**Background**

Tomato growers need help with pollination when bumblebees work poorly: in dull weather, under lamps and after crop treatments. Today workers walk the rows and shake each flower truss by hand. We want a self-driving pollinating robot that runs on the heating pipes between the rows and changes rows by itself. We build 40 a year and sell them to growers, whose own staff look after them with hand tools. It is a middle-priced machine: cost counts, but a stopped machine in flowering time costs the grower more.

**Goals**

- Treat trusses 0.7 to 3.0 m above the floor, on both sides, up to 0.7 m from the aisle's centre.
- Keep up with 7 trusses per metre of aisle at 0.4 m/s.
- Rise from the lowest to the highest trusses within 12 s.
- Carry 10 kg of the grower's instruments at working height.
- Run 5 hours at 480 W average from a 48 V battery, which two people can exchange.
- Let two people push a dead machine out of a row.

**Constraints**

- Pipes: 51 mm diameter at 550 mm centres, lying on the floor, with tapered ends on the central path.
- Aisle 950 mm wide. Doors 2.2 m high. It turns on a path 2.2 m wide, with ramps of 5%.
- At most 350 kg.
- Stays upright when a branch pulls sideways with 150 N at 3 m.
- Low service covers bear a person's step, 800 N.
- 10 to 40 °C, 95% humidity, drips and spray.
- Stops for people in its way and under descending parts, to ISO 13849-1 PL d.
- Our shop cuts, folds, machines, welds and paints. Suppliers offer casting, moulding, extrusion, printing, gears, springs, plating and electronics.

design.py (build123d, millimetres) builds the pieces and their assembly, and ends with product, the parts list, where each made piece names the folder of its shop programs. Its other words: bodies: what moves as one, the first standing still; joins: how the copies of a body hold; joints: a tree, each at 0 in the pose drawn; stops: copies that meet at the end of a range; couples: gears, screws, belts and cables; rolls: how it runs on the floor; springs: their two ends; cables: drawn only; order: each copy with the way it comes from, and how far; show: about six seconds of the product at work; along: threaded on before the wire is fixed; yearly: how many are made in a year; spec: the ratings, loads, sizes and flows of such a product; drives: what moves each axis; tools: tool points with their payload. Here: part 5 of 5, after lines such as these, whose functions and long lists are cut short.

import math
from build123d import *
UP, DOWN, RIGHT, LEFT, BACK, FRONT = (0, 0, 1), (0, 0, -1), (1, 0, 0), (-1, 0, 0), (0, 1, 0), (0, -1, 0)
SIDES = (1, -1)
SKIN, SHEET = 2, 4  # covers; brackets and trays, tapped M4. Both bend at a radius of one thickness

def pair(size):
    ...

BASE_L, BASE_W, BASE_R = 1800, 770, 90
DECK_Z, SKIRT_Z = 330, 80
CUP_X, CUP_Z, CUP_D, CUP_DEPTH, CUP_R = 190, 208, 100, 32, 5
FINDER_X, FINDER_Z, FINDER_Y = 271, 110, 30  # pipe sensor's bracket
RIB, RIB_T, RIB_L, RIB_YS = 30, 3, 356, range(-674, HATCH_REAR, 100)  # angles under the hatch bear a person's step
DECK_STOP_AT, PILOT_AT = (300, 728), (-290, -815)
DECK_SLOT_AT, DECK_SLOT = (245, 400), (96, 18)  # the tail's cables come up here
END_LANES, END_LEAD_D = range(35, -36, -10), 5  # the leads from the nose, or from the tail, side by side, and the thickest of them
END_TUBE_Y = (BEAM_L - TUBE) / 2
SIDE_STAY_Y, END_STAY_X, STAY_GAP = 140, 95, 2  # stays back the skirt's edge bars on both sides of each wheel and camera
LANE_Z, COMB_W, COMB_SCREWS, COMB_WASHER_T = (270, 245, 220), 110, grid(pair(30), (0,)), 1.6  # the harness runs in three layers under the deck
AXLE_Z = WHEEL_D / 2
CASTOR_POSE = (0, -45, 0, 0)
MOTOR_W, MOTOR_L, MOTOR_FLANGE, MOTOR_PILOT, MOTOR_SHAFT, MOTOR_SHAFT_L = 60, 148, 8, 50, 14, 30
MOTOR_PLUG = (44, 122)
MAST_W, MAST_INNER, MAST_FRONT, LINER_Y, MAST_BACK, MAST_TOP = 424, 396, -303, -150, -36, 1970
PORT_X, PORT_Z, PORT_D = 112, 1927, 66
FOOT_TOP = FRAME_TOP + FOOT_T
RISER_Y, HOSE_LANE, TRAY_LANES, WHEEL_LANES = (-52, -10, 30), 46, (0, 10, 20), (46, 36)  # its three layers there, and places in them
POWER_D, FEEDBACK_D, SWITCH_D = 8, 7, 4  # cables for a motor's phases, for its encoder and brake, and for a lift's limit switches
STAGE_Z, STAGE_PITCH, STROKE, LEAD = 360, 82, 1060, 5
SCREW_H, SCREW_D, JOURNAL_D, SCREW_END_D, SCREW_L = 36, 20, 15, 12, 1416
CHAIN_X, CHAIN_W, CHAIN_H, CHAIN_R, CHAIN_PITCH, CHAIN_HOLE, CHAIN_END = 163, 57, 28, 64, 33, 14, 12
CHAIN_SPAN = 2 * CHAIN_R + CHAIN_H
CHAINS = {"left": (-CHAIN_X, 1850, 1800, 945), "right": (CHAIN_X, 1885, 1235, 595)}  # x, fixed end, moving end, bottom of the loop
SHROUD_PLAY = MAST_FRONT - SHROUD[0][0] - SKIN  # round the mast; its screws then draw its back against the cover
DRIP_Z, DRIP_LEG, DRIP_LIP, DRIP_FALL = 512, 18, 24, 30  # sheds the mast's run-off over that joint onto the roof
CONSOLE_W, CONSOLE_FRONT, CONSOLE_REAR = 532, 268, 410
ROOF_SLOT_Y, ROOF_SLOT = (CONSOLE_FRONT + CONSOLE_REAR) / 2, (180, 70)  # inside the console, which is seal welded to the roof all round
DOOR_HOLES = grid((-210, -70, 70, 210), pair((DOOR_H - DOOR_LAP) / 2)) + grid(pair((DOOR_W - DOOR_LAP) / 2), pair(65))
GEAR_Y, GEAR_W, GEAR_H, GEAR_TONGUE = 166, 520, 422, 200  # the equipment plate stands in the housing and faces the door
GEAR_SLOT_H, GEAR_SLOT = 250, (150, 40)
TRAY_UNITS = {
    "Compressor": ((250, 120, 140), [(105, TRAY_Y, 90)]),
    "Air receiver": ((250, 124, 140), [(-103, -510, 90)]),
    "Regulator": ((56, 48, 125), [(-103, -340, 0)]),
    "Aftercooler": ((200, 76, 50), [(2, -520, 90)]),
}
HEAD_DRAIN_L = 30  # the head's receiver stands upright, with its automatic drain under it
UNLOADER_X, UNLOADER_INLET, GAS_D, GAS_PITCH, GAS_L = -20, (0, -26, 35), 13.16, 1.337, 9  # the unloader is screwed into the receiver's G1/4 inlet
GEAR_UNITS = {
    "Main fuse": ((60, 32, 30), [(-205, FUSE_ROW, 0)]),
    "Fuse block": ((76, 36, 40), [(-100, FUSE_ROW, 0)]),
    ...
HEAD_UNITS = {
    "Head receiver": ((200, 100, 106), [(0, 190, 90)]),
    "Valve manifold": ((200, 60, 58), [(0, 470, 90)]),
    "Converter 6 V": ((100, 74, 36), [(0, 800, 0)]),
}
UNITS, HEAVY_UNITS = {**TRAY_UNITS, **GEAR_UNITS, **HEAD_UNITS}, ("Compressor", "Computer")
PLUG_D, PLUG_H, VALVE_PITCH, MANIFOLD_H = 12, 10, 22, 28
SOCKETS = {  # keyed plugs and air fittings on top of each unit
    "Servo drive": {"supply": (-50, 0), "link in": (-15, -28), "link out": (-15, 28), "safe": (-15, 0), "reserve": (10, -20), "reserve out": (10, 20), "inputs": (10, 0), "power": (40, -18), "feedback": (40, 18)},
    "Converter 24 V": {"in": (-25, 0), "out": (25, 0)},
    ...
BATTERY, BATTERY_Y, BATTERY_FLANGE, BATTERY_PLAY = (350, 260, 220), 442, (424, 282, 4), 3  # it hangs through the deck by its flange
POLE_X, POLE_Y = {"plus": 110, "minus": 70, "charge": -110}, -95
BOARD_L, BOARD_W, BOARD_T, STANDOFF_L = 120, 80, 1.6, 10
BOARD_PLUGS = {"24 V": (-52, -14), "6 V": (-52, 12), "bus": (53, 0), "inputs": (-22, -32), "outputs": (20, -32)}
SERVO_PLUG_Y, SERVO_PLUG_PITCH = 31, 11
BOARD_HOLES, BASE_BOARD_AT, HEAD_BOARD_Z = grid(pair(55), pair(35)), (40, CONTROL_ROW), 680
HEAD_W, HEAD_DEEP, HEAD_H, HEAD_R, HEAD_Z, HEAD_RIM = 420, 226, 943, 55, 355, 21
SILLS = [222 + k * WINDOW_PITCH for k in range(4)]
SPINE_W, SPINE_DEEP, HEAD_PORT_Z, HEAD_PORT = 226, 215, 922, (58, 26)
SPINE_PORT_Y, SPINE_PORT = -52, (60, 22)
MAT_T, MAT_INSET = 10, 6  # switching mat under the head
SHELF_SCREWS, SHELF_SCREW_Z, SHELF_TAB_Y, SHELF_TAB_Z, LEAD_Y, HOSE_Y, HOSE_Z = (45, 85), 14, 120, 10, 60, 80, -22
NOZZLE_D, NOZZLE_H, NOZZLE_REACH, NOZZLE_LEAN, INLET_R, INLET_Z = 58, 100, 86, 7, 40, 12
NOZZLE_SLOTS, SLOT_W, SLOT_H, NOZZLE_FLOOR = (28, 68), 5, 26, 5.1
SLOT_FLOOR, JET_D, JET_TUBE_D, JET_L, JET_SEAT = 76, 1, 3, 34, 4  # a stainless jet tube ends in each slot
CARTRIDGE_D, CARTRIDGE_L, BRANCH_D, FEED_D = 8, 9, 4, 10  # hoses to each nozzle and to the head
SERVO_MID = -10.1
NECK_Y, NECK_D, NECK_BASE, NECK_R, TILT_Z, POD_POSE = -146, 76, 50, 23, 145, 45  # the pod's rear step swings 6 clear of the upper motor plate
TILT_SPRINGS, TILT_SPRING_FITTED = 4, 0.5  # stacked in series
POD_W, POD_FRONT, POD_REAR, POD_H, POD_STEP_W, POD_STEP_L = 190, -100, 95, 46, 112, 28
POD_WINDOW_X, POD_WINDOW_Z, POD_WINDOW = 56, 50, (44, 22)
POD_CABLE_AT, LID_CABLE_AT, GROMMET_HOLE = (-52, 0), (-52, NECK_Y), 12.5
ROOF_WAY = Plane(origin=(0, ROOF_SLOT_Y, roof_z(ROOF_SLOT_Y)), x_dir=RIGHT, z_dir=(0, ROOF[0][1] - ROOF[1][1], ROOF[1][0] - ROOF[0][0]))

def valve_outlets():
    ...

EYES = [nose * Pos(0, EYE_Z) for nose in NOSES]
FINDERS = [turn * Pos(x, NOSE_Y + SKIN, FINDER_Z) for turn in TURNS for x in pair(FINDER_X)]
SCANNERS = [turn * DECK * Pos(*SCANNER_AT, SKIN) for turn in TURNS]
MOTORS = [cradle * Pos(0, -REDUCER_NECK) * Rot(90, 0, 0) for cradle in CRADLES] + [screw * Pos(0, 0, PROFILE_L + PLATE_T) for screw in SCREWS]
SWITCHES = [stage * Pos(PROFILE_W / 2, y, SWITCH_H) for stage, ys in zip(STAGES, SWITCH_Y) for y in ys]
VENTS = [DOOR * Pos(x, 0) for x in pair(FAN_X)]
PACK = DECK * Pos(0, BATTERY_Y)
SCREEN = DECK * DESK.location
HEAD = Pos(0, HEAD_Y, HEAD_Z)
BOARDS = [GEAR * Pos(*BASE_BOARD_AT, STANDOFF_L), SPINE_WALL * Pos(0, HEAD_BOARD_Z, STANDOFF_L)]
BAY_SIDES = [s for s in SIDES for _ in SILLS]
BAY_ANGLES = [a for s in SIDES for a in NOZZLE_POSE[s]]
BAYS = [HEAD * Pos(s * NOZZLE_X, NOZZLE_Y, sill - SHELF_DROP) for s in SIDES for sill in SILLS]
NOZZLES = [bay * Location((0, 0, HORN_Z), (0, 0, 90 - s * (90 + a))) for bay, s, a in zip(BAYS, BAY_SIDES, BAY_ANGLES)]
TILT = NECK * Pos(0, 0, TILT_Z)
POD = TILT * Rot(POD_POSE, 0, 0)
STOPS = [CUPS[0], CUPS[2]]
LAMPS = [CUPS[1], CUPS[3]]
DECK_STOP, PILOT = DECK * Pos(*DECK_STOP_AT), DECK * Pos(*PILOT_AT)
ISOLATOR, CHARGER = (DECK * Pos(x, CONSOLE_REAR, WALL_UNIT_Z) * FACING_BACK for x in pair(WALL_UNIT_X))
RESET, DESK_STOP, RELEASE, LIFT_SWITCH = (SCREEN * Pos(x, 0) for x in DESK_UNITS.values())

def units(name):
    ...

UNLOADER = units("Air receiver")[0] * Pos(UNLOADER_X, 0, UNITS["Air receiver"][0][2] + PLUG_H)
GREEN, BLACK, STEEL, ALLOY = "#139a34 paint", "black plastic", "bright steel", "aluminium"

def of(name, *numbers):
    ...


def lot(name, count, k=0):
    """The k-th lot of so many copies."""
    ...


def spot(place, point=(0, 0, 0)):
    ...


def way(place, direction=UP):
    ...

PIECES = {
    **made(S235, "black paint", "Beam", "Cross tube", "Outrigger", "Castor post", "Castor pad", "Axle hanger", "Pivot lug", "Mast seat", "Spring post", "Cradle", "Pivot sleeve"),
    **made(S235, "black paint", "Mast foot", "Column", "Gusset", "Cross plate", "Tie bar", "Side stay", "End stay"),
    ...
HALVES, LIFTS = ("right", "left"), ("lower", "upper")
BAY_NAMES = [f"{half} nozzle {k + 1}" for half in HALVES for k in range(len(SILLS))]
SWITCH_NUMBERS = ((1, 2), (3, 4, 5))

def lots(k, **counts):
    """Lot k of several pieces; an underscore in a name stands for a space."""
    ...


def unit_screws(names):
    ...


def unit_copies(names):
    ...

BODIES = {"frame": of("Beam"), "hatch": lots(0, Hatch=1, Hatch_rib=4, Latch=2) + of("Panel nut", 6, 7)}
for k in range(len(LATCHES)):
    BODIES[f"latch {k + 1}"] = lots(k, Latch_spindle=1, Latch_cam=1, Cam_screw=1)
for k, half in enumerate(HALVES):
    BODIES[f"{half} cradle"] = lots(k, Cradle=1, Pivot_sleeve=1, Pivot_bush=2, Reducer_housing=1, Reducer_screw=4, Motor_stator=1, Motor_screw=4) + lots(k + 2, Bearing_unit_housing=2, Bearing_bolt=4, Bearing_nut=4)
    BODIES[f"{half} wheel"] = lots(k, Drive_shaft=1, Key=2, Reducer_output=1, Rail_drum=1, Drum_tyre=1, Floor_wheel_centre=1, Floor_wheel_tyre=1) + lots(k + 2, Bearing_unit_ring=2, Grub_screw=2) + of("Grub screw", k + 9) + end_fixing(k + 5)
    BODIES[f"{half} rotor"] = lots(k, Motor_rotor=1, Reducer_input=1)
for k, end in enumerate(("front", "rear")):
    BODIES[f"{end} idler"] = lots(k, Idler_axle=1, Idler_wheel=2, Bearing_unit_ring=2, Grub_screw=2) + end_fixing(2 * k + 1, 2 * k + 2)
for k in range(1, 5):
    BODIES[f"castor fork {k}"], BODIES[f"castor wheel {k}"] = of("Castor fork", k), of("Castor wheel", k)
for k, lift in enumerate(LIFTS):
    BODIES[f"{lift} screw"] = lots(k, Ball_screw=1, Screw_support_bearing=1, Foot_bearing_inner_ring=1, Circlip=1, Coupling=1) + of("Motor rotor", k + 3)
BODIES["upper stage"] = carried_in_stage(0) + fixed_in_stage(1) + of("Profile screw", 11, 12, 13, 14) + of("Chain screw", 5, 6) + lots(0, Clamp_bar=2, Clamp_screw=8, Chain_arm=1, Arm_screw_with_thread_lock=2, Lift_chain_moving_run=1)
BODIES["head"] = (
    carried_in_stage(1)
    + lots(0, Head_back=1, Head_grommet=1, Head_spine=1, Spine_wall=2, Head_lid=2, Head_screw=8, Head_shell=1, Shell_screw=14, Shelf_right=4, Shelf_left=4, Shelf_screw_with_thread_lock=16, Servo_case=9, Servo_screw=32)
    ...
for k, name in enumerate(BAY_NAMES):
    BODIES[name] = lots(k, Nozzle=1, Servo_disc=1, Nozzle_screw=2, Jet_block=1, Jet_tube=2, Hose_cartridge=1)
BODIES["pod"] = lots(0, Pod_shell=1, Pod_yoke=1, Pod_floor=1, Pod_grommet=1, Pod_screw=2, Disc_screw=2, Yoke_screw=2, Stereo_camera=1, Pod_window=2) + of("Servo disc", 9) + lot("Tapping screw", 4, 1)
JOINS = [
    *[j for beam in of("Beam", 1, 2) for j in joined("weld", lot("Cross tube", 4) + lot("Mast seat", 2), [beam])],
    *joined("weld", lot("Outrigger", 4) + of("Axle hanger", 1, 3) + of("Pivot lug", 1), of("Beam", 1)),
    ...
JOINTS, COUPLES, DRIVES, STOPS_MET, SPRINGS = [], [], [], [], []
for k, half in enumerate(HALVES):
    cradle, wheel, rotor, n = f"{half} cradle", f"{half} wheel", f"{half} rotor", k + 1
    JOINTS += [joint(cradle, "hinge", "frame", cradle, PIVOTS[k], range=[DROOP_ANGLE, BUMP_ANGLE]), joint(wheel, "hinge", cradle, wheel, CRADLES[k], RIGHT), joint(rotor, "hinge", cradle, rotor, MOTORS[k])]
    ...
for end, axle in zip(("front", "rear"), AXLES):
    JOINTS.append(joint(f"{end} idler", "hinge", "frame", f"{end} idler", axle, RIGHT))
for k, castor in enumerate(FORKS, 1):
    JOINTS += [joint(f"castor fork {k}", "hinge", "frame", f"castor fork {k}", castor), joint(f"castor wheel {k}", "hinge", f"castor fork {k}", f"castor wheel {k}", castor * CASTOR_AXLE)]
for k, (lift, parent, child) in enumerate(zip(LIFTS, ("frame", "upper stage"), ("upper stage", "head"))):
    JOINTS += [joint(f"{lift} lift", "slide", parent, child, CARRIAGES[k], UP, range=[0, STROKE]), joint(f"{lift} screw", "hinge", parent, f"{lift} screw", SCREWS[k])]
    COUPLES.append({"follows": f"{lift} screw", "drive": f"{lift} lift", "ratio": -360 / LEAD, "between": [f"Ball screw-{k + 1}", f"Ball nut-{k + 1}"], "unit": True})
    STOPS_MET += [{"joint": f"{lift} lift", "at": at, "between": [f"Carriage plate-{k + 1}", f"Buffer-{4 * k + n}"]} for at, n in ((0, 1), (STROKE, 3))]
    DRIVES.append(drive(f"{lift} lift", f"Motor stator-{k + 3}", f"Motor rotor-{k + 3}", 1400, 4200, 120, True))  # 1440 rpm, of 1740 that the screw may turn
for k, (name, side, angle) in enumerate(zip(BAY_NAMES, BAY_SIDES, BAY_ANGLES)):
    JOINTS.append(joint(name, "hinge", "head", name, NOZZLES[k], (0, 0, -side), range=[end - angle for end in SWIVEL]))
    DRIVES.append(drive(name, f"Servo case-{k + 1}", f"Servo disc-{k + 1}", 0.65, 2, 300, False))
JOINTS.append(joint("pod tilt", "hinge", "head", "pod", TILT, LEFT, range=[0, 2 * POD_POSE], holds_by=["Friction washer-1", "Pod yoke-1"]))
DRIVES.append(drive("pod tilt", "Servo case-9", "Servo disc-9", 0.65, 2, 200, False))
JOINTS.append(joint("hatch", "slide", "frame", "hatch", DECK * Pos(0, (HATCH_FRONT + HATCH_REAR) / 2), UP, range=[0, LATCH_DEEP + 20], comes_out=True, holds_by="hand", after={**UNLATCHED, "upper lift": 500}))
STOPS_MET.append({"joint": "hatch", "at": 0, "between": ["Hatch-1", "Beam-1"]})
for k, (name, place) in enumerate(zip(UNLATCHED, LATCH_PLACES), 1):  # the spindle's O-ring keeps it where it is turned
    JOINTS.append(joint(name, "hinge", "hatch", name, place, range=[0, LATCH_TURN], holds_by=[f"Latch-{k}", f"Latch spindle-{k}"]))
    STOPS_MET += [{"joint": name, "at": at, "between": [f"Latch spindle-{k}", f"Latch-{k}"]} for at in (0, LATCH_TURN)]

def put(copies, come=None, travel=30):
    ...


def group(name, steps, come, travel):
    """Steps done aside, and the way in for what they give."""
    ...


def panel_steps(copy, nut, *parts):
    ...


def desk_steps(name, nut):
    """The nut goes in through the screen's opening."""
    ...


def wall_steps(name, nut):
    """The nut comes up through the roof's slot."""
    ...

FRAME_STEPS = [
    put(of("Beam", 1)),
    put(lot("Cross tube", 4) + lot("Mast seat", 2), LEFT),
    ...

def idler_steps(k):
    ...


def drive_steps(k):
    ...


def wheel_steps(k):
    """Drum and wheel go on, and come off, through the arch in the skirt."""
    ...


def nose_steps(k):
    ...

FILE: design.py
SHELL_STEPS = [
    put(of("Deck")),
    put(lot("Scanner nut", 4), DOWN),
    put(of("Foot tab", 9, 10) + of("Wedge clip", 5, 6), UP),
    *group("nose", [put(of("Skirt half", 1)), put(lot("Recess cup", 2), BACK)], DOWN, 30),
    *group("tail", [put(of("Skirt half", 2)), put(lot("Recess cup", 2, 1), FRONT)], DOWN, 30),
    put(lot("Side bar", 2) + lot("End bar", 2), DOWN, 260),
    put(lot("Foot tab", 4, 1), DOWN),
    *nose_steps(0),
    *nose_steps(1),
    *panel_steps("Deck stop button-1", 5),
    put(lot("Scanner plate", 2) + of("Pilot lamp") + of("Deck grommet"), UP),
    put(lot("Laser scanner", 2), UP),
    put(lot("Scanner screw", 4), UP),
    put(of("Pilot lamp nut"), DOWN, 15),
]


def stage_steps(k):
    screw = [
        put(lots(k, Ball_screw=1, Ball_nut=1)),
        put(of("Nut bracket", k + 1), UP, SCREW_L),
        put(lot("Nut screw", 4, k), DOWN),
        put(lots(k, Screw_support_housing=1, Screw_support_bearing=1), UP, 80),
        put(lots(k, Foot_bearing_inner_ring=1, Foot_bearing_outer_ring=1), DOWN),
        put(of("Circlip", k + 1), DOWN),
        put(of("Coupling", k + 1), UP),
    ]
    return [
        put(lot("Guide rail", 2, k), FRONT),
        put(lot("Rail screw", 48, k), FRONT),
        put(of("Guide block", 4 * k + 2, 4 * k + 4), DOWN, 400),
        put(of("Guide block", 4 * k + 1, 4 * k + 3), DOWN, 130),
        *group(f"{LIFTS[k]} screw", screw, FRONT, 80),
        put(lot("Support washer", 4, k), FRONT),
        put(lot("Support screw", 4, k), FRONT, 50),
        put(lot("End dowel", 2, 2 * k), DOWN),
        put(lot("End dowel", 2, 2 * k + 1), UP),
        *group(f"{LIFTS[k]} bearing plate", [put(of("Bearing plate", k + 1)), put(lot("Buffer", 2, 2 * k), UP)], DOWN, 30),
        put(lot("End plate screw", 4, 2 * k), DOWN),
        *group(f"{LIFTS[k]} motor plate", [put(of("Motor plate", k + 1)), put(lot("Buffer", 2, 2 * k + 1), DOWN)], UP, 30),
        put(lot("End plate screw", 4, 2 * k + 1) + of("Motor stator", k + 3) + of("Motor rotor", k + 3), UP, 40),
        put(lot("Motor screw", 4, k + 2), UP, 160),
        put(of("Limit switch", *SWITCH_NUMBERS[k]), RIGHT),
        put([c for n in SWITCH_NUMBERS[k] for c in lot("Switch screw", 2, n - 1)], RIGHT),
        *group(f"{LIFTS[k]} carriage", [put(of("Carriage plate", k + 1)), put(lots(k, Switch_flag=1, Striker_bar=2), BACK), put(lot("Striker screw", 4, k), FRONT)], FRONT, 50),
        put(lots(k, Block_screw=16, Nut_bracket_screw=4), FRONT),
    ]


MAST_STEPS = [
    put(of("Mast foot")),
    put(lot("Column", 2), UP),
    put(lot("Gusset", 2), BACK),
    put(lot("Cross plate", 5), FRONT),
    put(lot("Tie bar", 3) + lot("Rivet nut", 6, 3), BACK),
    put(lot("Column plug", 2), UP),
    put(of("Cable gland plate"), DOWN),
    put(lot("Gland plate screw", 4), DOWN),
    *group("liner", [put(of("Mast liner")), put(lot("Liner nut", 4), BACK), put(lot("Port grommet", 2), FRONT)], FRONT, 30),
    put(of("Lift profile", 1), FRONT, 170),
    put(lot("Profile screw", 10), FRONT),
    *stage_steps(0),
    put(of("Lift profile", 2), FRONT, 90),
    put(of("Profile screw", 11, 12, 13, 14) + lot("Clamp bar", 2), FRONT, 50),
    put(lot("Clamp screw", 8), FRONT),
    *stage_steps(1),
    put(lots(0, Lift_chain_fixed_run=1, Lift_chain_moving_run=1, Head_chain_fixed_run=1, Head_chain_moving_run=1), FRONT, 170),
    put(lot("Chain screw", 4), FRONT),
    put(of("Chain arm"), FRONT, 80),
    put(lot("Arm screw with thread lock", 2), UP),
    put(of("Chain screw", 5, 6), FRONT),
]

HOUSING_STEPS = [
    put(of("Housing roof")),
    put(of("Housing front"), FRONT),
    put(of("Housing side right"), RIGHT),
    put(of("Housing side left"), LEFT),
    put(lot("Housing tab", 2), DOWN),
    *group("console", [put(of("Console wrap")), put(lot("Screen nut", 4), way(SCREEN, DOWN), 10), put(of("Console back"), RIGHT, CONSOLE_W), put(of("Console side", 1), RIGHT), put(of("Console side", 2), LEFT)], UP, 30),
    put(lot("Door nut", len(DOOR_HOLES)), FRONT),
    *desk_steps("Desk stop button", 11),
    *desk_steps("Reset button", 10),
    *desk_steps("Lift switch", 13),
    *desk_steps("Brake release switch", 12),
    put(of("Touch screen"), way(SCREEN), 40),
    put(lot("Screen screw", 4), way(SCREEN)),
    *wall_steps("Isolator", 8),
    *wall_steps("Charging socket", 9),
    put(of("Roof grommet"), way(ROOF_WAY.location, DOWN)),
    put(of("Housing gasket"), FRONT, 240),
]


def board_steps(k):
    out = way(BOARDS[k])
    return [put(lot("Board standoff", 4, k), out), put(of("IO board", k + 1), out), put(lot("Board screw", 4, k), out)]


def bay_steps(k):
    shelf = f"Shelf {HALVES[k // 4]}-{k % 4 + 1}"
    nozzle = [put(of("Nozzle", k + 1)), put(of("Jet block", k + 1), DOWN, 80), put(lot("Jet tube", 2, k), way(NOZZLES[k], RIGHT), 50), put(of("Hose cartridge", k + 1), DOWN)]
    steps = [
        put([shelf]),
        put(lots(k, Servo_case=1, Servo_disc=1), UP, 40),
        put(lot("Servo screw", 4, k), UP),
        *group(BAY_NAMES[k], nozzle, UP, 30),
        put(lot("Nozzle screw", 2, k), UP, 110),
    ]
    return group(f"bay {k + 1}", steps, FRONT, HEAD_DEEP) + [put(lot("Shelf screw with thread lock", 2, k), (BAY_SIDES[k], 0, 0), 10)]


POD_STEPS = [
    put(of("Pod floor")),
    put(of("Pod yoke"), way(POD, DOWN)),
    put(lot("Yoke screw", 2) + of("Pod grommet") + of("Stereo camera"), way(POD)),
    put(lot("Pod screw", 2), way(POD, DOWN)),
    *group("pod shell", [put(of("Pod shell")), put(lot("Pod window", 2), way(POD, FRONT))], way(POD), 60),
    put(lot("Tapping screw", 4, 1), way(POD, DOWN)),
]

HEAD_STEPS = [
    put(of("Head spine")),
    put(lot("Spine wall", 2), FRONT),
    put(of("Head lid", 1), DOWN),
    put(of("Head lid", 2), UP),
    put(of("Head back"), BACK),
    put(of("Head grommet"), BACK),
    put(lot("Lid grommet", 2), UP),
    put(of("Spine grommet") + lot("Bay grommet", 8), RIGHT),
    put(lot("Bay grommet", 8, 1), LEFT),
    put(of("Switching mat"), DOWN),
    put(unit_copies(HEAD_UNITS), FRONT, HEAD_DEEP),
    put(unit_screws(HEAD_UNITS), FRONT),
    *board_steps(1),
]

DOOR_STEPS = [
    put(of("Service door")),
    put(lots(0, Filter_nut=4, Door_gasket=1, Fan=1), FRONT),
    put(lot("Air filter", 2), BACK),
    put(lot("Filter screw", 8), BACK),
]

# The frame stands on trestles until the shroud is on. Each weldment is coated before parts are fitted to it; that pause is left out
ORDER = [
    *FRAME_STEPS,
    *idler_steps(0),
    *idler_steps(1),
    *drive_steps(0),
    *drive_steps(1),
    *group("shell", SHELL_STEPS, UP, 280),
    put(lot("Deck screw", 4), UP),
    *wheel_steps(0),
    *wheel_steps(1),
    put(of("Sill plate"), UP),
    *group("hatch", [put(of("Hatch")), put(lot("Hatch rib", 4), DOWN), *panel_steps("Latch-1", 6, "Latch spindle-1"), *panel_steps("Latch-2", 7, "Latch spindle-2")], UP, 60),
    put(lot("Latch cam", 2), DOWN),
    put(lot("Cam screw", 2), DOWN),
    *group("air tray", [put(of("Tray")), put(unit_copies(TRAY_UNITS), UP, 220), put(unit_screws(TRAY_UNITS) + of("Unloader valve"), UP)], DOWN, 220),
    put(lot("Tray screw", 4), DOWN),
    *group("mast", MAST_STEPS, UP, 30),
    put(lot("Foot screw", 8), UP),
    *group("mast cover", [put(of("Mast cover")), put(of("Mast cap"), UP)], BACK, 300),
    {"group": "shroud", "steps": [put(of("Shroud wrap")), put(of("Shroud back"), DOWN), put(of("Drip rail"), BACK), put(of("Shroud side", 1), RIGHT), put(of("Shroud side", 2), LEFT), put(lot("Foot tab", 4), DOWN)]},
    {"put": ["@shroud"], "path": [[0, SHROUD_PLAY / 2, 0], [0, 0, MAST_TOP - DECK_Z + 10]]},
    put(lot("Cover screw", 4), BACK),
    put(lot("Tab screw", 4), DOWN),
    *group("electrics", [put(of("Equipment plate")), put(of("Plate grommet") + unit_copies(GEAR_UNITS), BACK), put(unit_screws(GEAR_UNITS), BACK), *board_steps(0)], BACK, 60),
    put(lot("Plate screw", 2), UP),
    put(lot("Tongue screw", 2), BACK),
    put(of("Battery"), UP, BATTERY[2] + 10),
    put(lot("Battery screw", 4), UP),
    {"group": "housing", "steps": HOUSING_STEPS},
    {"put": ["@housing"], "path": [[0, DRIP_LIP, 0], [0, 0, 500]]},
    put(lot("Housing screw", 2), BACK),
    *group("door", DOOR_STEPS, BACK, 40),
    put(lot("Door screw", len(DOOR_HOLES)), BACK),
    put(of("Chain spacer"), FRONT),
    *group("head frame", HEAD_STEPS, FRONT, 30),
    put(lot("Head screw", 8) + lot("Spacer screw", 2), FRONT),
    *[step for k in range(len(BAYS)) for step in bay_steps(k)],
    put(of("Head shell"), FRONT, HEAD_DEEP),
    put(lot("Shell screw", 6), FRONT),
    put(of("Shell screw", 7, 8, 9, 10), RIGHT),
    put(of("Shell screw", 11, 12, 13, 14), LEFT),
    *group("neck", [put(of("Pod neck")), put(of("Neck insert"), LEFT), put(of("Friction washer"), LEFT), put(of("Servo case", 9) + of("Servo disc", 9), RIGHT, 50), put(lot("Tapping screw", 4), RIGHT)], UP, 30),
    put(lot("Neck screw with thread lock", 4), UP, 60),
    *group("pod", POD_STEPS, way(POD), 60),
    put(lot("Disc screw", 2), RIGHT),
    *group("tilt pivot", [put(of("Tilt shoulder screw")), *[put([spring], RIGHT) for spring in lot("Tilt disc spring", TILT_SPRINGS)], put(of("Tilt shim"), RIGHT)], LEFT, 30),
]


# Cables and hoses
# Ties hold them to the combs, the tie bars and the chains' end brackets; the ties are left out

RED, SHEATH, GREY, ORANGE, HOSE = "red rubber", "black rubber", "grey plastic", "orange rubber", "#2f8fd0 plastic"
HOT_HOSE = "stainless steel"  # corrugated PTFE in a steel braid, for 200 deg C
UNDER_HARNESS_Z, BESIDE_HARNESS_X, HOT_LOOP_Y = 197, 48, -660  # the ways to the aftercooler
OVER_Z = [FOOT_TOP + GEAR_SLOT_H + dz for dz in (12, 0, -12)]  # the three layers in the plate's slot
MAST_LANES, WAY_IN = range(-54, 37, 9), -330
UNDER_ROOF_Z, OVER_BATTERY_Z = 700, 630  # between these heights the console's leads come forward, out of the battery's way to the door
PORT_LANE, LOW, HIGH = PORT_X - 10, 100, 125  # cables cross the equipment plate at these two distances


def cable(d, finish, *corners):
    """Straight runs with corners rounded to 3.4 diameters, or to a fourth number; a name gives the body of the corners after it."""
    body, stops = "frame", []
    for corner in corners:
        if isinstance(corner, str):
            body = corner
        else:
            stops.append((body, Vector(*corner[:3]), corner[3] if len(corner) > 3 else 3.4 * d))
    ways = [(b[1] - a[1]).normalized() for a, b in zip(stops, stops[1:])]
    points = []
    for (body, at, r), before, after in zip(stops, ways[:1] + ways, ways + ways[-1:]):
        reach = r * math.tan(math.radians(before.get_angle(after)) / 2)
        for point, heading in ((at - before * reach, before), (at + after * reach, after)):
            if not points or (point - points[-1][1]).length > 2:
                points.append((body, point, heading))
    return {"d": d, "finish": finish, "through": [[body, [round(v, 2) for v in point], [round(v, 4) for v in heading]] for body, point, heading in points]}


def terminal(name, socket, k=0, out=0):
    """The mouth of a plug on a boxed unit, or a point out in front of it."""
    return tuple(spot(units(name)[k], (*SOCKETS[name][socket], UNITS[name][0][2] + PLUG_H + out)))


def plug(name, k=0, dx=0):
    """A connector of the base's board, or of the head's."""
    x, y = BOARD_PLUGS[name]
    return tuple(spot(BOARDS[k], (x + dx, y, BOARD_T)))


def level(point, z):
    return (*point[:2], z)


def half_turn(*points):
    return [(-x, -y, z) for x, y, z in points]


def bridge(a, b, z):
    return [a, level(a, z), level(b, z), b]


def off_plate(point, distance):
    return (point[0], GEAR_Y + distance, point[2])


def to_plate(end, distance=LOW):
    """The last corner before a plug on the equipment plate, and the plug."""
    return [off_plate(end, distance), end]


def jumper(a, b, d, finish=SHEATH, distance=LOW):
    return cable(d, finish, *to_plate(a, distance)[::-1], *to_plate(b, distance))


def through_plate(x, layer, end, distance=LOW):
    """From the mast's foot through the plate's slot to a plug."""
    return [(x, RISER_Y[layer], OVER_Z[layer]), (x, GEAR_Y + distance, OVER_Z[layer]), *to_plate(end, distance)]


def to_housing(x, layer, end, distance=LOW):
    """The end of a lane under the deck, and the way up from there."""
    return [(x, RISER_Y[layer], LANE_Z[layer]), *through_plate(x, layer, end, distance)]


def from_housing(start, lane, distance=LOW):
    return through_plate(MAST_LANES[lane], 0, start, distance)[::-1]


def from_tray(start, rise, x, layer):
    return [start, level(start, start[2] + rise), (x, WAY_IN, LANE_Z[layer])]


def stem_end(place, d=22):
    return tuple(spot(place, (0, 0, -1.6 * d)))


def chain_lanes(*ds):
    """The offsets from a chain's middle of cables that lie side by side in it, evenly spaced."""
    inside = CHAIN_W - 12
    gap = (inside - sum(ds)) / (len(ds) + 1)
    return [sum(ds[:k]) + (k + 1) * gap + (d - inside) / 2 for k, d in enumerate(ds)]


def through_port(side, x, offset):
    """From behind the liner, through a port and round that side's chain; the lowest cable is the innermost."""
    z, lane, hole = PORT_Z + 1.1 * offset, side * (CHAIN_X + offset), side * PORT_LANE
    fixed_y, bottom = LINER_Y - CHAIN_H / 2, CHAINS["right" if side > 0 else "left"][3] + CHAIN_H / 2
    loop = [(lane, y, bottom, CHAIN_R) for y in (fixed_y, fixed_y - 2 * CHAIN_R)]
    return [(x, RISER_Y[0], z), (hole, LINER_Y + 45, z), (hole, LINER_Y - 36, z), (lane, fixed_y, z), *loop]


def head_point(x, y, z):
    return tuple(spot(HEAD, (x, y, z)))


def into_head(x, k):
    """Up the mast, round lane k of the right chain, and through the head's back and spine."""
    offset = chain_lanes(*HEAD_LEADS)[k]
    lane, y, z = CHAIN_X + offset, LINER_Y - CHAIN_SPAN + CHAIN_H / 2, HEAD_Z + HEAD_PORT_Z
    inside = [head_point(across, SPINE_PORT_Y - 1.2 * offset, HEAD_PORT_Z) for across in (lane, 55 + offset)]
    return [*through_port(1, x, offset), "head", (lane, y, CHAINS["right"][3] + CHAIN_SPAN), (lane, y, z), *inside]


def onto_upper_stage(start, k, z):
    """From a drive up the mast, round lane k of the left chain, and across between the two motors."""
    offset = chain_lanes(SWITCH_D, FEEDBACK_D, POWER_D)[k]
    lane, y = -CHAIN_X - offset, LINER_Y - CHAIN_SPAN + CHAIN_H / 2
    return [*from_housing(start, k), *through_port(-1, MAST_LANES[k], offset), "upper stage", (lane, y, CHAINS["left"][3] + CHAIN_SPAN), (lane, y, z), (-90, MOTOR_GAP_Y, z)]


def onto_lower_stage(start, lane, x, z):
    """From a drive up the mast and through the right port."""
    return [*from_housing(start, lane), (MAST_LANES[lane], RISER_Y[0], z), (x, LINER_Y + 45, z)]


def on_drive(k, socket):
    return terminal("Servo drive", socket, k)


def on_relay(socket):
    return terminal("Safety relay", socket)


def on_fuse(socket):
    return terminal("Drive fuse block", socket)


HEAD_LEADS = (5, 5, 5, 4, 6, FEED_D)  # bus, 24 V, camera, mat, 48 V and air
MOTOR_GAP_Y = LINER_Y - SCREW_H - STAGE_PITCH / 2
SWITCH_TOPS, SWITCH_FEET = ([tuple(spot(switch, (10, end, 0))) for switch in SWITCHES] for end in pair(15))
POLES = {name: tuple(spot(PACK, (x, POLE_Y, BATTERY_FLANGE[2] + PLUG_H))) for name, x in POLE_X.items()}
INTO_UNLOADER = tuple(spot(UNLOADER, UNLOADER_INLET))


def from_battery(pole, end, d, finish):
    return cable(d, finish, POLES[pole], level(POLES[pole], POLES[pole][2] + 5 * d), *to_plate(end, LOW - 15))


def from_console(x, end):
    """Down through the roof's slot to a plug."""
    forward = [(x, GEAR_Y + HIGH, OVER_BATTERY_Z)] if end[2] < OVER_BATTERY_Z else []
    return [(x, ROOF_SLOT_Y, UNDER_ROOF_Z), *forward, *to_plate(end, HIGH)]


def from_wall(place, dx, end, d, finish):
    x, y, z = stem_end(place)
    return cable(d, finish, (x + dx, y, z), (x + dx, ROOF_SLOT_Y, z), *from_console(x + dx, end))


def from_cooler(socket, z):
    """Out from under the harness, and up beside it."""
    x, y, _ = start = terminal("Aftercooler", socket)
    return [start, (x, y, UNDER_HARNESS_Z), (BESIDE_HARNESS_X, y, UNDER_HARNESS_Z), (BESIDE_HARNESS_X, y, z)]


def hot_loop():
    """From the compressor's head round its end, and under the harness to the aftercooler."""
    start, end, top = terminal("Compressor", "air"), terminal("Aftercooler", "in"), INTO_UNLOADER[2]
    loop = [(start[0], HOT_LOOP_Y, top), (start[0], HOT_LOOP_Y, UNDER_HARNESS_Z), (end[0], HOT_LOOP_Y, UNDER_HARNESS_Z)]
    return [start, level(start, top), *loop, level(end, UNDER_HARNESS_Z), end]


def from_air_tray(d, finish, start, rise, lane, end, distance=LOW):
    return cable(d, finish, *from_tray(start, rise, TRAY_LANES[lane], 1), *to_housing(TRAY_LANES[lane], 1, end, distance))


# Supply rails; all fuses, drives and relays stand on the equipment plate, behind the gasketed door
#   48 V, 100 A: battery plus, main fuse, isolator, fuse block; battery minus to the block's negative bus; all 16 mm2.
#     80 A fuse: through the contactor to the drive fuse block, 16 mm2 out and back. From there each load has its own fuse and two cores:
#       four servo drives (12 A, 36 A peak) and the compressor (12 A), 20 A and 2.5 mm2 each; the head's converter (3.2 A), 5 A and 0.75 mm2.
#     10 A fuse: the 24 V and 12 V converters, 1.5 mm2.
#     25 A fuse: from the battery's charging plug to the socket, 4 mm2. The socket's pilot contacts open the safety relay, so it can't drive off.
#   24 V, 10 A: from its converter to the control fuse block, 1.5 mm2. From there each branch has its own fuse and 0.5 mm2:
#     2 A: the base's board (lamps, fan, pipe sensors). 1 A: the reserve battery's charger. On three cores of the safety relay's supply lead:
#     1 A: its logic. 1 A: its contacts for the contactor's coil and the dump valve (0.25 A). 2 A: its contact for the head's board and valves (0.9 A).
#   24 V reserve, 2 A an output: live only by the key, to both wheel brakes, or to the safety relay and both lifts' drives, of which one runs at a time (1.3 A, and what the other draws at rest).
#   12 V, 8 A: from its converter to the computer, which feeds the screen, both depth cameras, both scanners and, by PoE, the pod's camera.
#   6 V, 25 A: from its converter in the head to the head's board, 2.5 mm2, and through a 2 A resettable fuse each to the nine servos (22 A stalled).
# Drivers and inputs
#   Wheel and lift motors: a servo drive each, by two chain cables: phases (4 x 1.5 mm2), and encoder with brake (3 x 2 x 0.25 mm2, screened).
#     The links from drive to drive carry only the bus. Each drive has its own lead to the safety relay: torque off, stop, up-only and down-only to it, direction and speed back.
#   Limit switches: looped on one lead for each lift, to that lift's drive.
#   Nozzle and pod servos: a pulse output each of the head's board. Valves: its eight switched outputs.
#   Lamps, pilot lamp, fan and the compressor's run input: switched outputs of the base's board. Pipe sensors: its four inputs.
#   The aftercooler's fan: the fused 48 V output of the compressor's controller, on two cores of 0.25 mm2, so it runs whenever the compressor does.
#   The two boards are alike: the head's inputs and the base's servo outputs stay free.
#   Travel is held to 0.5 m/s in a row and with a lift raised, and to 0.2 m/s, straight for 0.2 m, onto and off the pipes. Drives and boards hang on the computer's RS-485 bus.
# The safety relay
#   Four stop buttons: it opens the contactor, takes torque off so that the brakes close, vents the air and cuts the head's supply. Only these wait for the reset button.
#   Scanners: it picks their fields by the wheels' direction and speed and the computer's mode lead, and heeds only the one that leads. A field is as wide as the base,
#     passes over what is under 50 mm across, and is 0.15 m long at 0.2 m/s, 0.4 m at 0.5 m/s and 1.2 m above that; a fourth guards a turn on the spot.
#     A broken field brakes the wheels alone, and they go on by themselves 2 s after it clears. No field bars the reset.
#   Mat: it bars the wheels and both lifts' way down, and the lower lift backs off 50 mm; nothing latches. The upper lift comes home first, and the head's last 300 mm
#     go at 30 mm/s, from which it stops within 3.6 mm, inside the mat's give, even on the brake alone.
#   Lift switch: while it is held up, the lower lift runs up at 20 mm/s, without the computer and whatever mat and fields say.
#     While it is held down, the upper lift and then the lower one come home at 20 mm/s, also without the computer, but the mat stops them.
#   Key: the robot runs only with it in the middle. Either way from there its break contacts make the relay open the contactor and hold torque off the wheels.
#     Left, the reserve battery opens both wheel brakes, so a dead robot can be pushed. Right, it feeds the relay and both lifts' drives,
#     so the lift switch raises a dead robot's head, off a limb in 3 s and clear of the hatch in 25 s, or brings it all the way down in 106 s. No lift's brake opens without torque.
# Air: the compressor starts once for a run of rows, unloaded, and keeps running. Its speed follows the receiver's transducer to hold 5.5 bar, where it gives
#   up to 65 l/min; when the nozzles take less than its lowest speed gives, the unloader blows off at 6 bar. The regulator gives 3.5 bar to the head's receiver and the valves.
#   The hot air goes by a braided hose through the aftercooler first, so that its water falls out in the receiver and the filter; the head's receiver drains the rest.
#   A nozzle's two 1 mm jets take 59 l/min at 3 bar and blow 9 m/s at 0.5 m. A truss gets a burst of 0.3 s, open half the time: 0.15 l.
#   Eight trusses a metre at 0.5 m/s take 36 l/min and 305 W. The receivers' 5.7 l of reserve bridge 2 s of all eight nozzles.
CABLES = [
    from_battery("plus", terminal("Main fuse", "in"), 8, RED),
    from_battery("minus", terminal("Fuse block", "minus"), 8, SHEATH),
    from_battery("charge", terminal("Charge fuse", "in"), 9, SHEATH),
    from_wall(ISOLATOR, 5, terminal("Main fuse", "out"), 8, RED),
    from_wall(ISOLATOR, -5, terminal("Fuse block", "plus"), 8, RED),
    from_wall(CHARGER, -3, terminal("Charge fuse", "out"), 9, SHEATH),
    from_wall(CHARGER, 5, on_relay("charger"), 4, GREY),
    jumper(terminal("Fuse block", "drives plus"), terminal("Main contactor", "line"), 8, RED),
    jumper(terminal("Main contactor", "load"), on_fuse("plus"), 8, RED),
    jumper(terminal("Fuse block", "drives minus"), on_fuse("minus"), 8, distance=HIGH - 10),
    *[jumper(on_fuse(f"drive {k + 1}"), on_drive(k, "supply"), 8, distance=85 + 10 * k) for k in range(4)],
    *[jumper(on_drive(k, "link out"), on_drive(k + 1, "link in"), 5, GREY, 70) for k in range(3)],
    jumper(terminal("Computer", "drives"), on_drive(0, "link in"), 5, GREY),
    *[jumper(on_drive(k, "safe"), on_relay(f"drive {k + 1}"), 5, GREY, HIGH) for k in range(4)],
    jumper(terminal("Computer", "relay"), on_relay("mode"), 4, GREY, HIGH),
    jumper(terminal("Fuse block", "converters"), terminal("Converter 12 V", "in"), 7, distance=HIGH),
    jumper(terminal("Converter 12 V", "through"), terminal("Converter 24 V", "in"), 7, distance=75),
    jumper(terminal("Converter 24 V", "out"), terminal("Control fuse block", "in"), 7, distance=90),
    jumper(terminal("Control fuse block", "board"), plug("24 V"), 5, distance=70),
    jumper(terminal("Control fuse block", "relay"), on_relay("supply"), 6, distance=HIGH),
    jumper(terminal("Control fuse block", "reserve"), terminal("Reserve battery", "in"), 4, distance=85),
    *[jumper(terminal("Reserve battery", f"drive {k + 1}"), on_drive(k, "reserve"), 4, distance=75 + 5 * k) for k in range(3)],
    jumper(terminal("Reserve battery", "relay"), on_relay("reserve"), 4, distance=HIGH),
    jumper(on_drive(2, "reserve out"), on_drive(3, "reserve"), 4, distance=64),
    jumper(terminal("Converter 12 V", "out"), terminal("Computer", "supply"), 6, distance=90),
    jumper(terminal("Main contactor", "coil"), on_relay("coil"), 4, GREY, HIGH),
    jumper(terminal("Computer", "board"), plug("bus"), 4, GREY, 82),
    cable(3, SHEATH, spot(VENTS[0], (0, -46, -12)), spot(VENTS[0], (0, -65, -12)), *to_plate(plug("outputs", 0, -8), HIGH)),
    from_air_tray(8, SHEATH, terminal("Compressor", "supply"), 36, 1, on_fuse("compressor"), HIGH),
    from_air_tray(4, GREY, terminal("Compressor", "run"), 20, 2, plug("outputs", 0, -11)),
    from_air_tray(4, GREY, terminal("Regulator", "valve"), 16, 0, on_relay("valve"), HIGH),
    cable(4, GREY, *bridge(terminal("Air receiver", "sensor"), terminal("Compressor", "sensor"), 265)),
    cable(3, SHEATH, *from_cooler("fan", INTO_UNLOADER[2]), level(terminal("Compressor", "fan"), INTO_UNLOADER[2]), terminal("Compressor", "fan")),
    cable(FEED_D, HOT_HOSE, *hot_loop()),
    cable(FEED_D, HOSE, *from_cooler("out", INTO_UNLOADER[2]), INTO_UNLOADER),
    cable(FEED_D, HOSE, *bridge(terminal("Air receiver", "out"), terminal("Regulator", "in"), INTO_UNLOADER[2])),
]
DESK_LEADS = [
    (4, DESK_STOP, 1.6 * 22, on_relay("desk stop")),
    (4, RESET, 1.6 * 22, on_relay("reset")),
    (5, SCREEN, 25, terminal("Computer", "screen")),
    (4, RELEASE * Pos(0, 5), 1.6 * 22, terminal("Reserve battery", "key")),
    (4, RELEASE * Pos(0, -5), 1.6 * 22, on_relay("key")),
    (4, LIFT_SWITCH, 1.6 * 22, on_relay("lift")),
]
for (d, place, back, end), x in zip(DESK_LEADS, range(-25, 26, 10)):
    CABLES.append(cable(d, GREY, spot(place, (0, 0, -back)), spot(place, (0, 0, -80)), (x, ROOF_SLOT_Y, 840), *from_console(x, end)))

# The motors and the limit switches
for n, (socket_name, d, s) in enumerate((("power", POWER_D, 1), ("feedback", FEEDBACK_D, -1))):
    for k, side in enumerate(SIDES):  # along the motor and up through its cradle
        along = [spot(MOTORS[k], (MOTOR_W / 2 + 5.5, 5 * s + up, z)) for up, z in ((0, MOTOR_PLUG[1] - 12), (0, 64 + 8 * s), (LANE_Z[1] - AXLE_Z - 5, 64 + 8 * s))]
        CABLES.append(cable(d, ORANGE, f"{HALVES[k]} cradle", *along[:2], "frame", along[2], *to_housing(side * WHEEL_LANES[n], 1, on_drive(k, socket_name))))
    lower, upper = (tuple(spot(motor, (MOTOR_PLUG[0], 0, MOTOR_PLUG[1] + 6 * s))) for motor in MOTORS[2:])
    x, z, over = 90 + 2 * s, lower[2] - 7, 1884 + 6 * s
    CABLES += [
        cable(d, SHEATH, *onto_lower_stage(on_drive(2, socket_name), 3 + n, x, z), (x, lower[1], z), lower),
        cable(d, SHEATH, *onto_upper_stage(on_drive(3, socket_name), 2 - n, over), (85 - 5 * s, MOTOR_GAP_Y, over), (85 - 5 * s, *upper[1:]), upper),
    ]
CABLES += [
    cable(SWITCH_D, SHEATH, *onto_lower_stage(on_drive(2, "inputs"), 5, 92, 1912), (92, SWITCH_TOPS[1][1], 1912), level(SWITCH_TOPS[1], 1850), SWITCH_TOPS[1]),
    cable(SWITCH_D, SHEATH, *onto_upper_stage(on_drive(3, "inputs"), 0, 1860), (SWITCH_TOPS[4][0], MOTOR_GAP_Y, 1860), level(SWITCH_TOPS[4], 1840), SWITCH_TOPS[4]),
    *[cable(SWITCH_D, SHEATH, body, SWITCH_TOPS[k], SWITCH_FEET[k + 1]) for k, body in ((0, "frame"), (2, "upper stage"), (3, "upper stage"))],
]


def behind_stay(side, z):
    return (side * (END_STAY_X + 30), -END_TUBE_Y - 3, z)


def from_tail(k, end):
    """Up lane k of the deck's slot, and forward beside the battery."""
    x, y, z = DECK_SLOT_AT[0], DECK_SLOT_AT[1] - END_LANES[k], 420 + 8 * k
    return [(x, y, LANE_Z[0]), (x, y, z), (x, GEAR_Y + HIGH, z), *to_plate(end, HIGH)]


# Nose and tail: each lead's way to the middle, as seen in the nose, and its ends in the housing
ENDS = ("nose", "tail")
END_LEADS = [
    (4, [stem_end(STOPS[0]), (CUP_X, -808, CUP_Z), behind_stay(1, CUP_Z)], [on_relay(f"{end} stop") for end in ENDS]),
    (3, [spot(FINDERS[0], (0, FINDER_Y, SHEET + 25)), spot(FINDERS[0], (0, FINDER_Y, 140)), behind_stay(1, 228)], [plug("inputs", 0, dx) for dx in (5, 2)]),
    (END_LEAD_D, [spot(EYES[0], (0, 0, -45)), spot(EYES[0], (0, 0, -80))], [terminal("Computer", f"{end} camera") for end in ENDS]),
    (4, [spot(SCANNERS[0], (2.5, 0, 0)), spot(SCANNERS[0], (2.5, 0, -45)), behind_stay(-1, 240)], [terminal("Computer", f"{end} scanner") for end in ENDS]),
    (4, [spot(SCANNERS[0], (-2.5, 0, 0)), spot(SCANNERS[0], (-2.5, 0, -55)), behind_stay(-1, 233)], [on_relay(f"{end} field") for end in ENDS]),
    (3, [spot(FINDERS[1], (0, FINDER_Y, SHEET + 25)), spot(FINDERS[1], (0, FINDER_Y, 140)), behind_stay(-1, 226)], [plug("inputs", 0, dx) for dx in (-5, -2)]),
    (3, [stem_end(LAMPS[0]), (-CUP_X, -808, CUP_Z), behind_stay(-1, CUP_Z)], [plug("outputs", 0, dx) for dx in (-4, 0)]),
]
for k, (d, lead, (front_end, rear_end)) in enumerate(END_LEADS):
    x, beside, behind = END_LANES[k], BATTERY[0] / 2 + 8 + 7 * k, BATTERY_Y + BATTERY[1] / 2 + 30 + 7 * k
    up = from_tail(k, rear_end)
    round_battery = [(*corner, LANE_Z[2]) for corner in ((-x, END_TUBE_Y), (-x, behind), (beside, behind), (beside, up[0][1]))]
    CABLES += [cable(d, SHEATH, *lead, (x, -END_TUBE_Y, LANE_Z[2]), *to_housing(x, 2, front_end, HIGH)), cable(d, SHEATH, *half_turn(*lead), *round_battery, *up)]
CABLES += [
    cable(3, SHEATH, stem_end(PILOT, 8), (*PILOT_AT, 258), behind_stay(-1, 218), (END_LANES[-1], -END_TUBE_Y, LANE_Z[2]), *to_housing(END_LANES[-1], 2, plug("outputs", 0, 4))),
    cable(4, SHEATH, stem_end(DECK_STOP), (*DECK_STOP_AT, LANE_Z[0]), *from_tail(len(END_LEADS), on_relay("deck stop"))),
]


# The head: power, bus, camera, mat and air through the right chain, then valves, servos and hoses


def head_plug(name, stand_off):
    """The last corner before a connector of the head's board, and the connector."""
    x, y, z = plug(name, 1)
    return [(x, y - stand_off, z), (x, y, z)]


def head_terminal(name, socket, stand_off):
    return [terminal(name, socket, out=stand_off), terminal(name, socket)]


def to_head(start, k, distance=LOW):
    return [*from_housing(start, 6 + k, distance), *into_head(MAST_LANES[6 + k], k)]


MANIFOLD = units("Valve manifold")[0]
TANK_L, TANK_D, TANK_H = UNITS["Head receiver"][0]
HEAD_DRAIN = tuple(spot(units("Head receiver")[0], (-TANK_L / 2 - HEAD_DRAIN_L, 0, TANK_H - TANK_D / 2)))
LID_HOLE, MAT_BOSS = head_point(*LID_CABLE_AT, HEAD_H), head_point(-LID_CABLE_AT[0], LID_CABLE_AT[1], 2 * SHEET)
FEED = [*from_tray(terminal("Regulator", "out"), 36, 20, 0), (HOSE_LANE, RISER_Y[0], LANE_Z[0]), *into_head(HOSE_LANE, 5)]
CABLES += [
    cable(HEAD_LEADS[0], GREY, *to_head(terminal("Computer", "head bus"), 0), head_point(53, -75, 870), *head_plug("bus", 40)),
    cable(HEAD_LEADS[1], SHEATH, *to_head(on_relay("head"), 1, HIGH), head_point(-70, -110, 860), *head_plug("24 V", 85)),
    cable(HEAD_LEADS[2], SHEATH, *to_head(terminal("Computer", "pod camera"), 2), level(LID_HOLE, HEAD_Z + 890), spot(TILT, (*POD_CABLE_AT, 0)),
          "pod", spot(POD, (*POD_CABLE_AT, POD_WINDOW_Z)), spot(POD, (POD_CABLE_AT[0], POD_FRONT + 36, POD_WINDOW_Z))),
    cable(HEAD_LEADS[3], GREY, *to_head(on_relay("mat"), 3, HIGH), head_point(95, -150, 800), head_point(95, -150, 90), level(MAT_BOSS, HEAD_Z + 50), MAT_BOSS),
    cable(HEAD_LEADS[4], SHEATH, *to_head(on_fuse("head"), 4, HIGH), *head_terminal("Converter 6 V", "in", 40)),
    cable(FEED_D, BLACK, *FEED, head_point(75, -170, 620), head_point(75, -170, 150), *head_terminal("Head receiver", "in", 48)),
    cable(FEED_D, HOSE, "head", *head_terminal("Head receiver", "out", 36)[::-1], *head_terminal("Valve manifold", "air", 84)),
    cable(BRANCH_D, HOSE, "head", HEAD_DRAIN, level(HEAD_DRAIN, HEAD_Z + 40), head_point(0, NECK_Y, 25), head_point(0, NECK_Y, -MAT_T / 2)),
    cable(8, SHEATH, "head", *head_terminal("Converter 6 V", "out", 38)[::-1], *head_plug("6 V", 64)),
    cable(6, GREY, "head", *head_plug("outputs", 85)[::-1], *head_terminal("Valve manifold", "valves", 30)),
    cable(3, SHEATH, "head", spot(TILT, (0, 0, SERVO_MID - 20.2)), head_point(0, NECK_Y, HEAD_BOARD_Z + SERVO_PLUG_Y), spot(BOARDS[1], (0, SERVO_PLUG_Y, BOARD_T))),
]
for k, (name, side, bay, nozzle) in enumerate(zip(BAY_NAMES, BAY_SIDES, BAYS, NOZZLES)):
    row = k % len(SILLS)
    x, y, z = spot(bay, (0, 0, HOSE_Z))
    header = spot(BOARDS[1], (side * SERVO_PLUG_PITCH * (row + 1), SERVO_PLUG_Y, BOARD_T))
    lead_y, hose_y, lane, inlet = y + LEAD_Y, y + HOSE_Y, side * (58 + 5 * row), spot(nozzle, (INLET_R, 0, INLET_Z + CARTRIDGE_L))
    port = spot(MANIFOLD, (valve_outlets()[row], -side * (UNITS["Valve manifold"][0][1] / 2 + PLUG_H), MANIFOLD_H / 2))
    CABLES += [
        cable(3, SHEATH, "head", (x, y - SERVO_MID + 20.2, z), (x, lead_y, z), (lane, lead_y, z), (lane, lead_y, header[2]), (header[0], header[1] - 35, header[2]), header),
        cable(BRANCH_D, HOSE, name, inlet, level(inlet, z - 2), "head", (x + side * 30, y + 40, z), (x + side * 30, hose_y, z), (side * 85, hose_y, z), (side * 85, *port[1:]), port),
    ]


def aim(angle):
    """All nozzles to one angle forward of square."""
    return {name: angle - posed for name, posed in zip(BAY_NAMES, BAY_ANGLES)}

product = {
    "name": "Greenhouse pipe-rail pollinating robot",
    "yearly": 40,
    "pieces": PIECES,
    "bodies": BODIES,
    "joins": JOINS,
    "joints": JOINTS,
    "couples": COUPLES,
    "stops": STOPS_MET,
    "springs": SPRINGS,
    "drives": DRIVES,
    "tools": [{"on": "Head lid-2", "at": spot(HEAD, (160, -145, HEAD_H)), "payload_kg": 10}],  # amid the four holes on one side
    "rolls": {"along": FRONT, "wheels": [[f"{half} wheel", f"Floor wheel tyre-{k + 1}"] for k, half in enumerate(HALVES)] + [[f"castor wheel {k}", f"Castor wheel-{k}"] for k in range(1, 5)]},
    "cables": CABLES,
    "order": ORDER,
    "show": [
        {"move": {"roll": 500, "castor fork 2": -CASTOR_POSE[1], "pod tilt": POD_POSE, **aim(0)}, "seconds": 1.5},
        {"move": {"lower lift": 500, "upper lift": 790, **aim(60)}, "seconds": 2},
        {"move": {"roll": 900, "lower lift": 900, "upper lift": 900, "pod tilt": 75, **aim(-25)}, "seconds": 1.5},
        {"move": {"roll": 0, "lower lift": 0, "upper lift": 0, "pod tilt": 0, **dict.fromkeys(BAY_NAMES, 0)}, "seconds": 2.5},
    ],
    "spec": {
        "size": [None, BASE_L + 20, MAST_TOP],
        "grams": 270000,
        "volts": 48,
        "watts": 480,
        "run_hours": 5,
        "loads": [{"on": "Hatch-1", "newtons": 800, "way": DOWN, "at": [0, RIB_YS[1] + RIB / 2, DECK_Z]}],  # a person's step
        # One jet of sixteen; the way from the compressor is hoses and bought units
        "flows": [{"of": "air", "bar": 3, "in": spot(NOZZLES[0], (INLET_R, 0, INLET_Z + 12)), "out": spot(NOZZLES[0], (NOZZLE_REACH - 4, 0, NOZZLE_SLOTS[1])), "bore": JET_D}],
    },
}
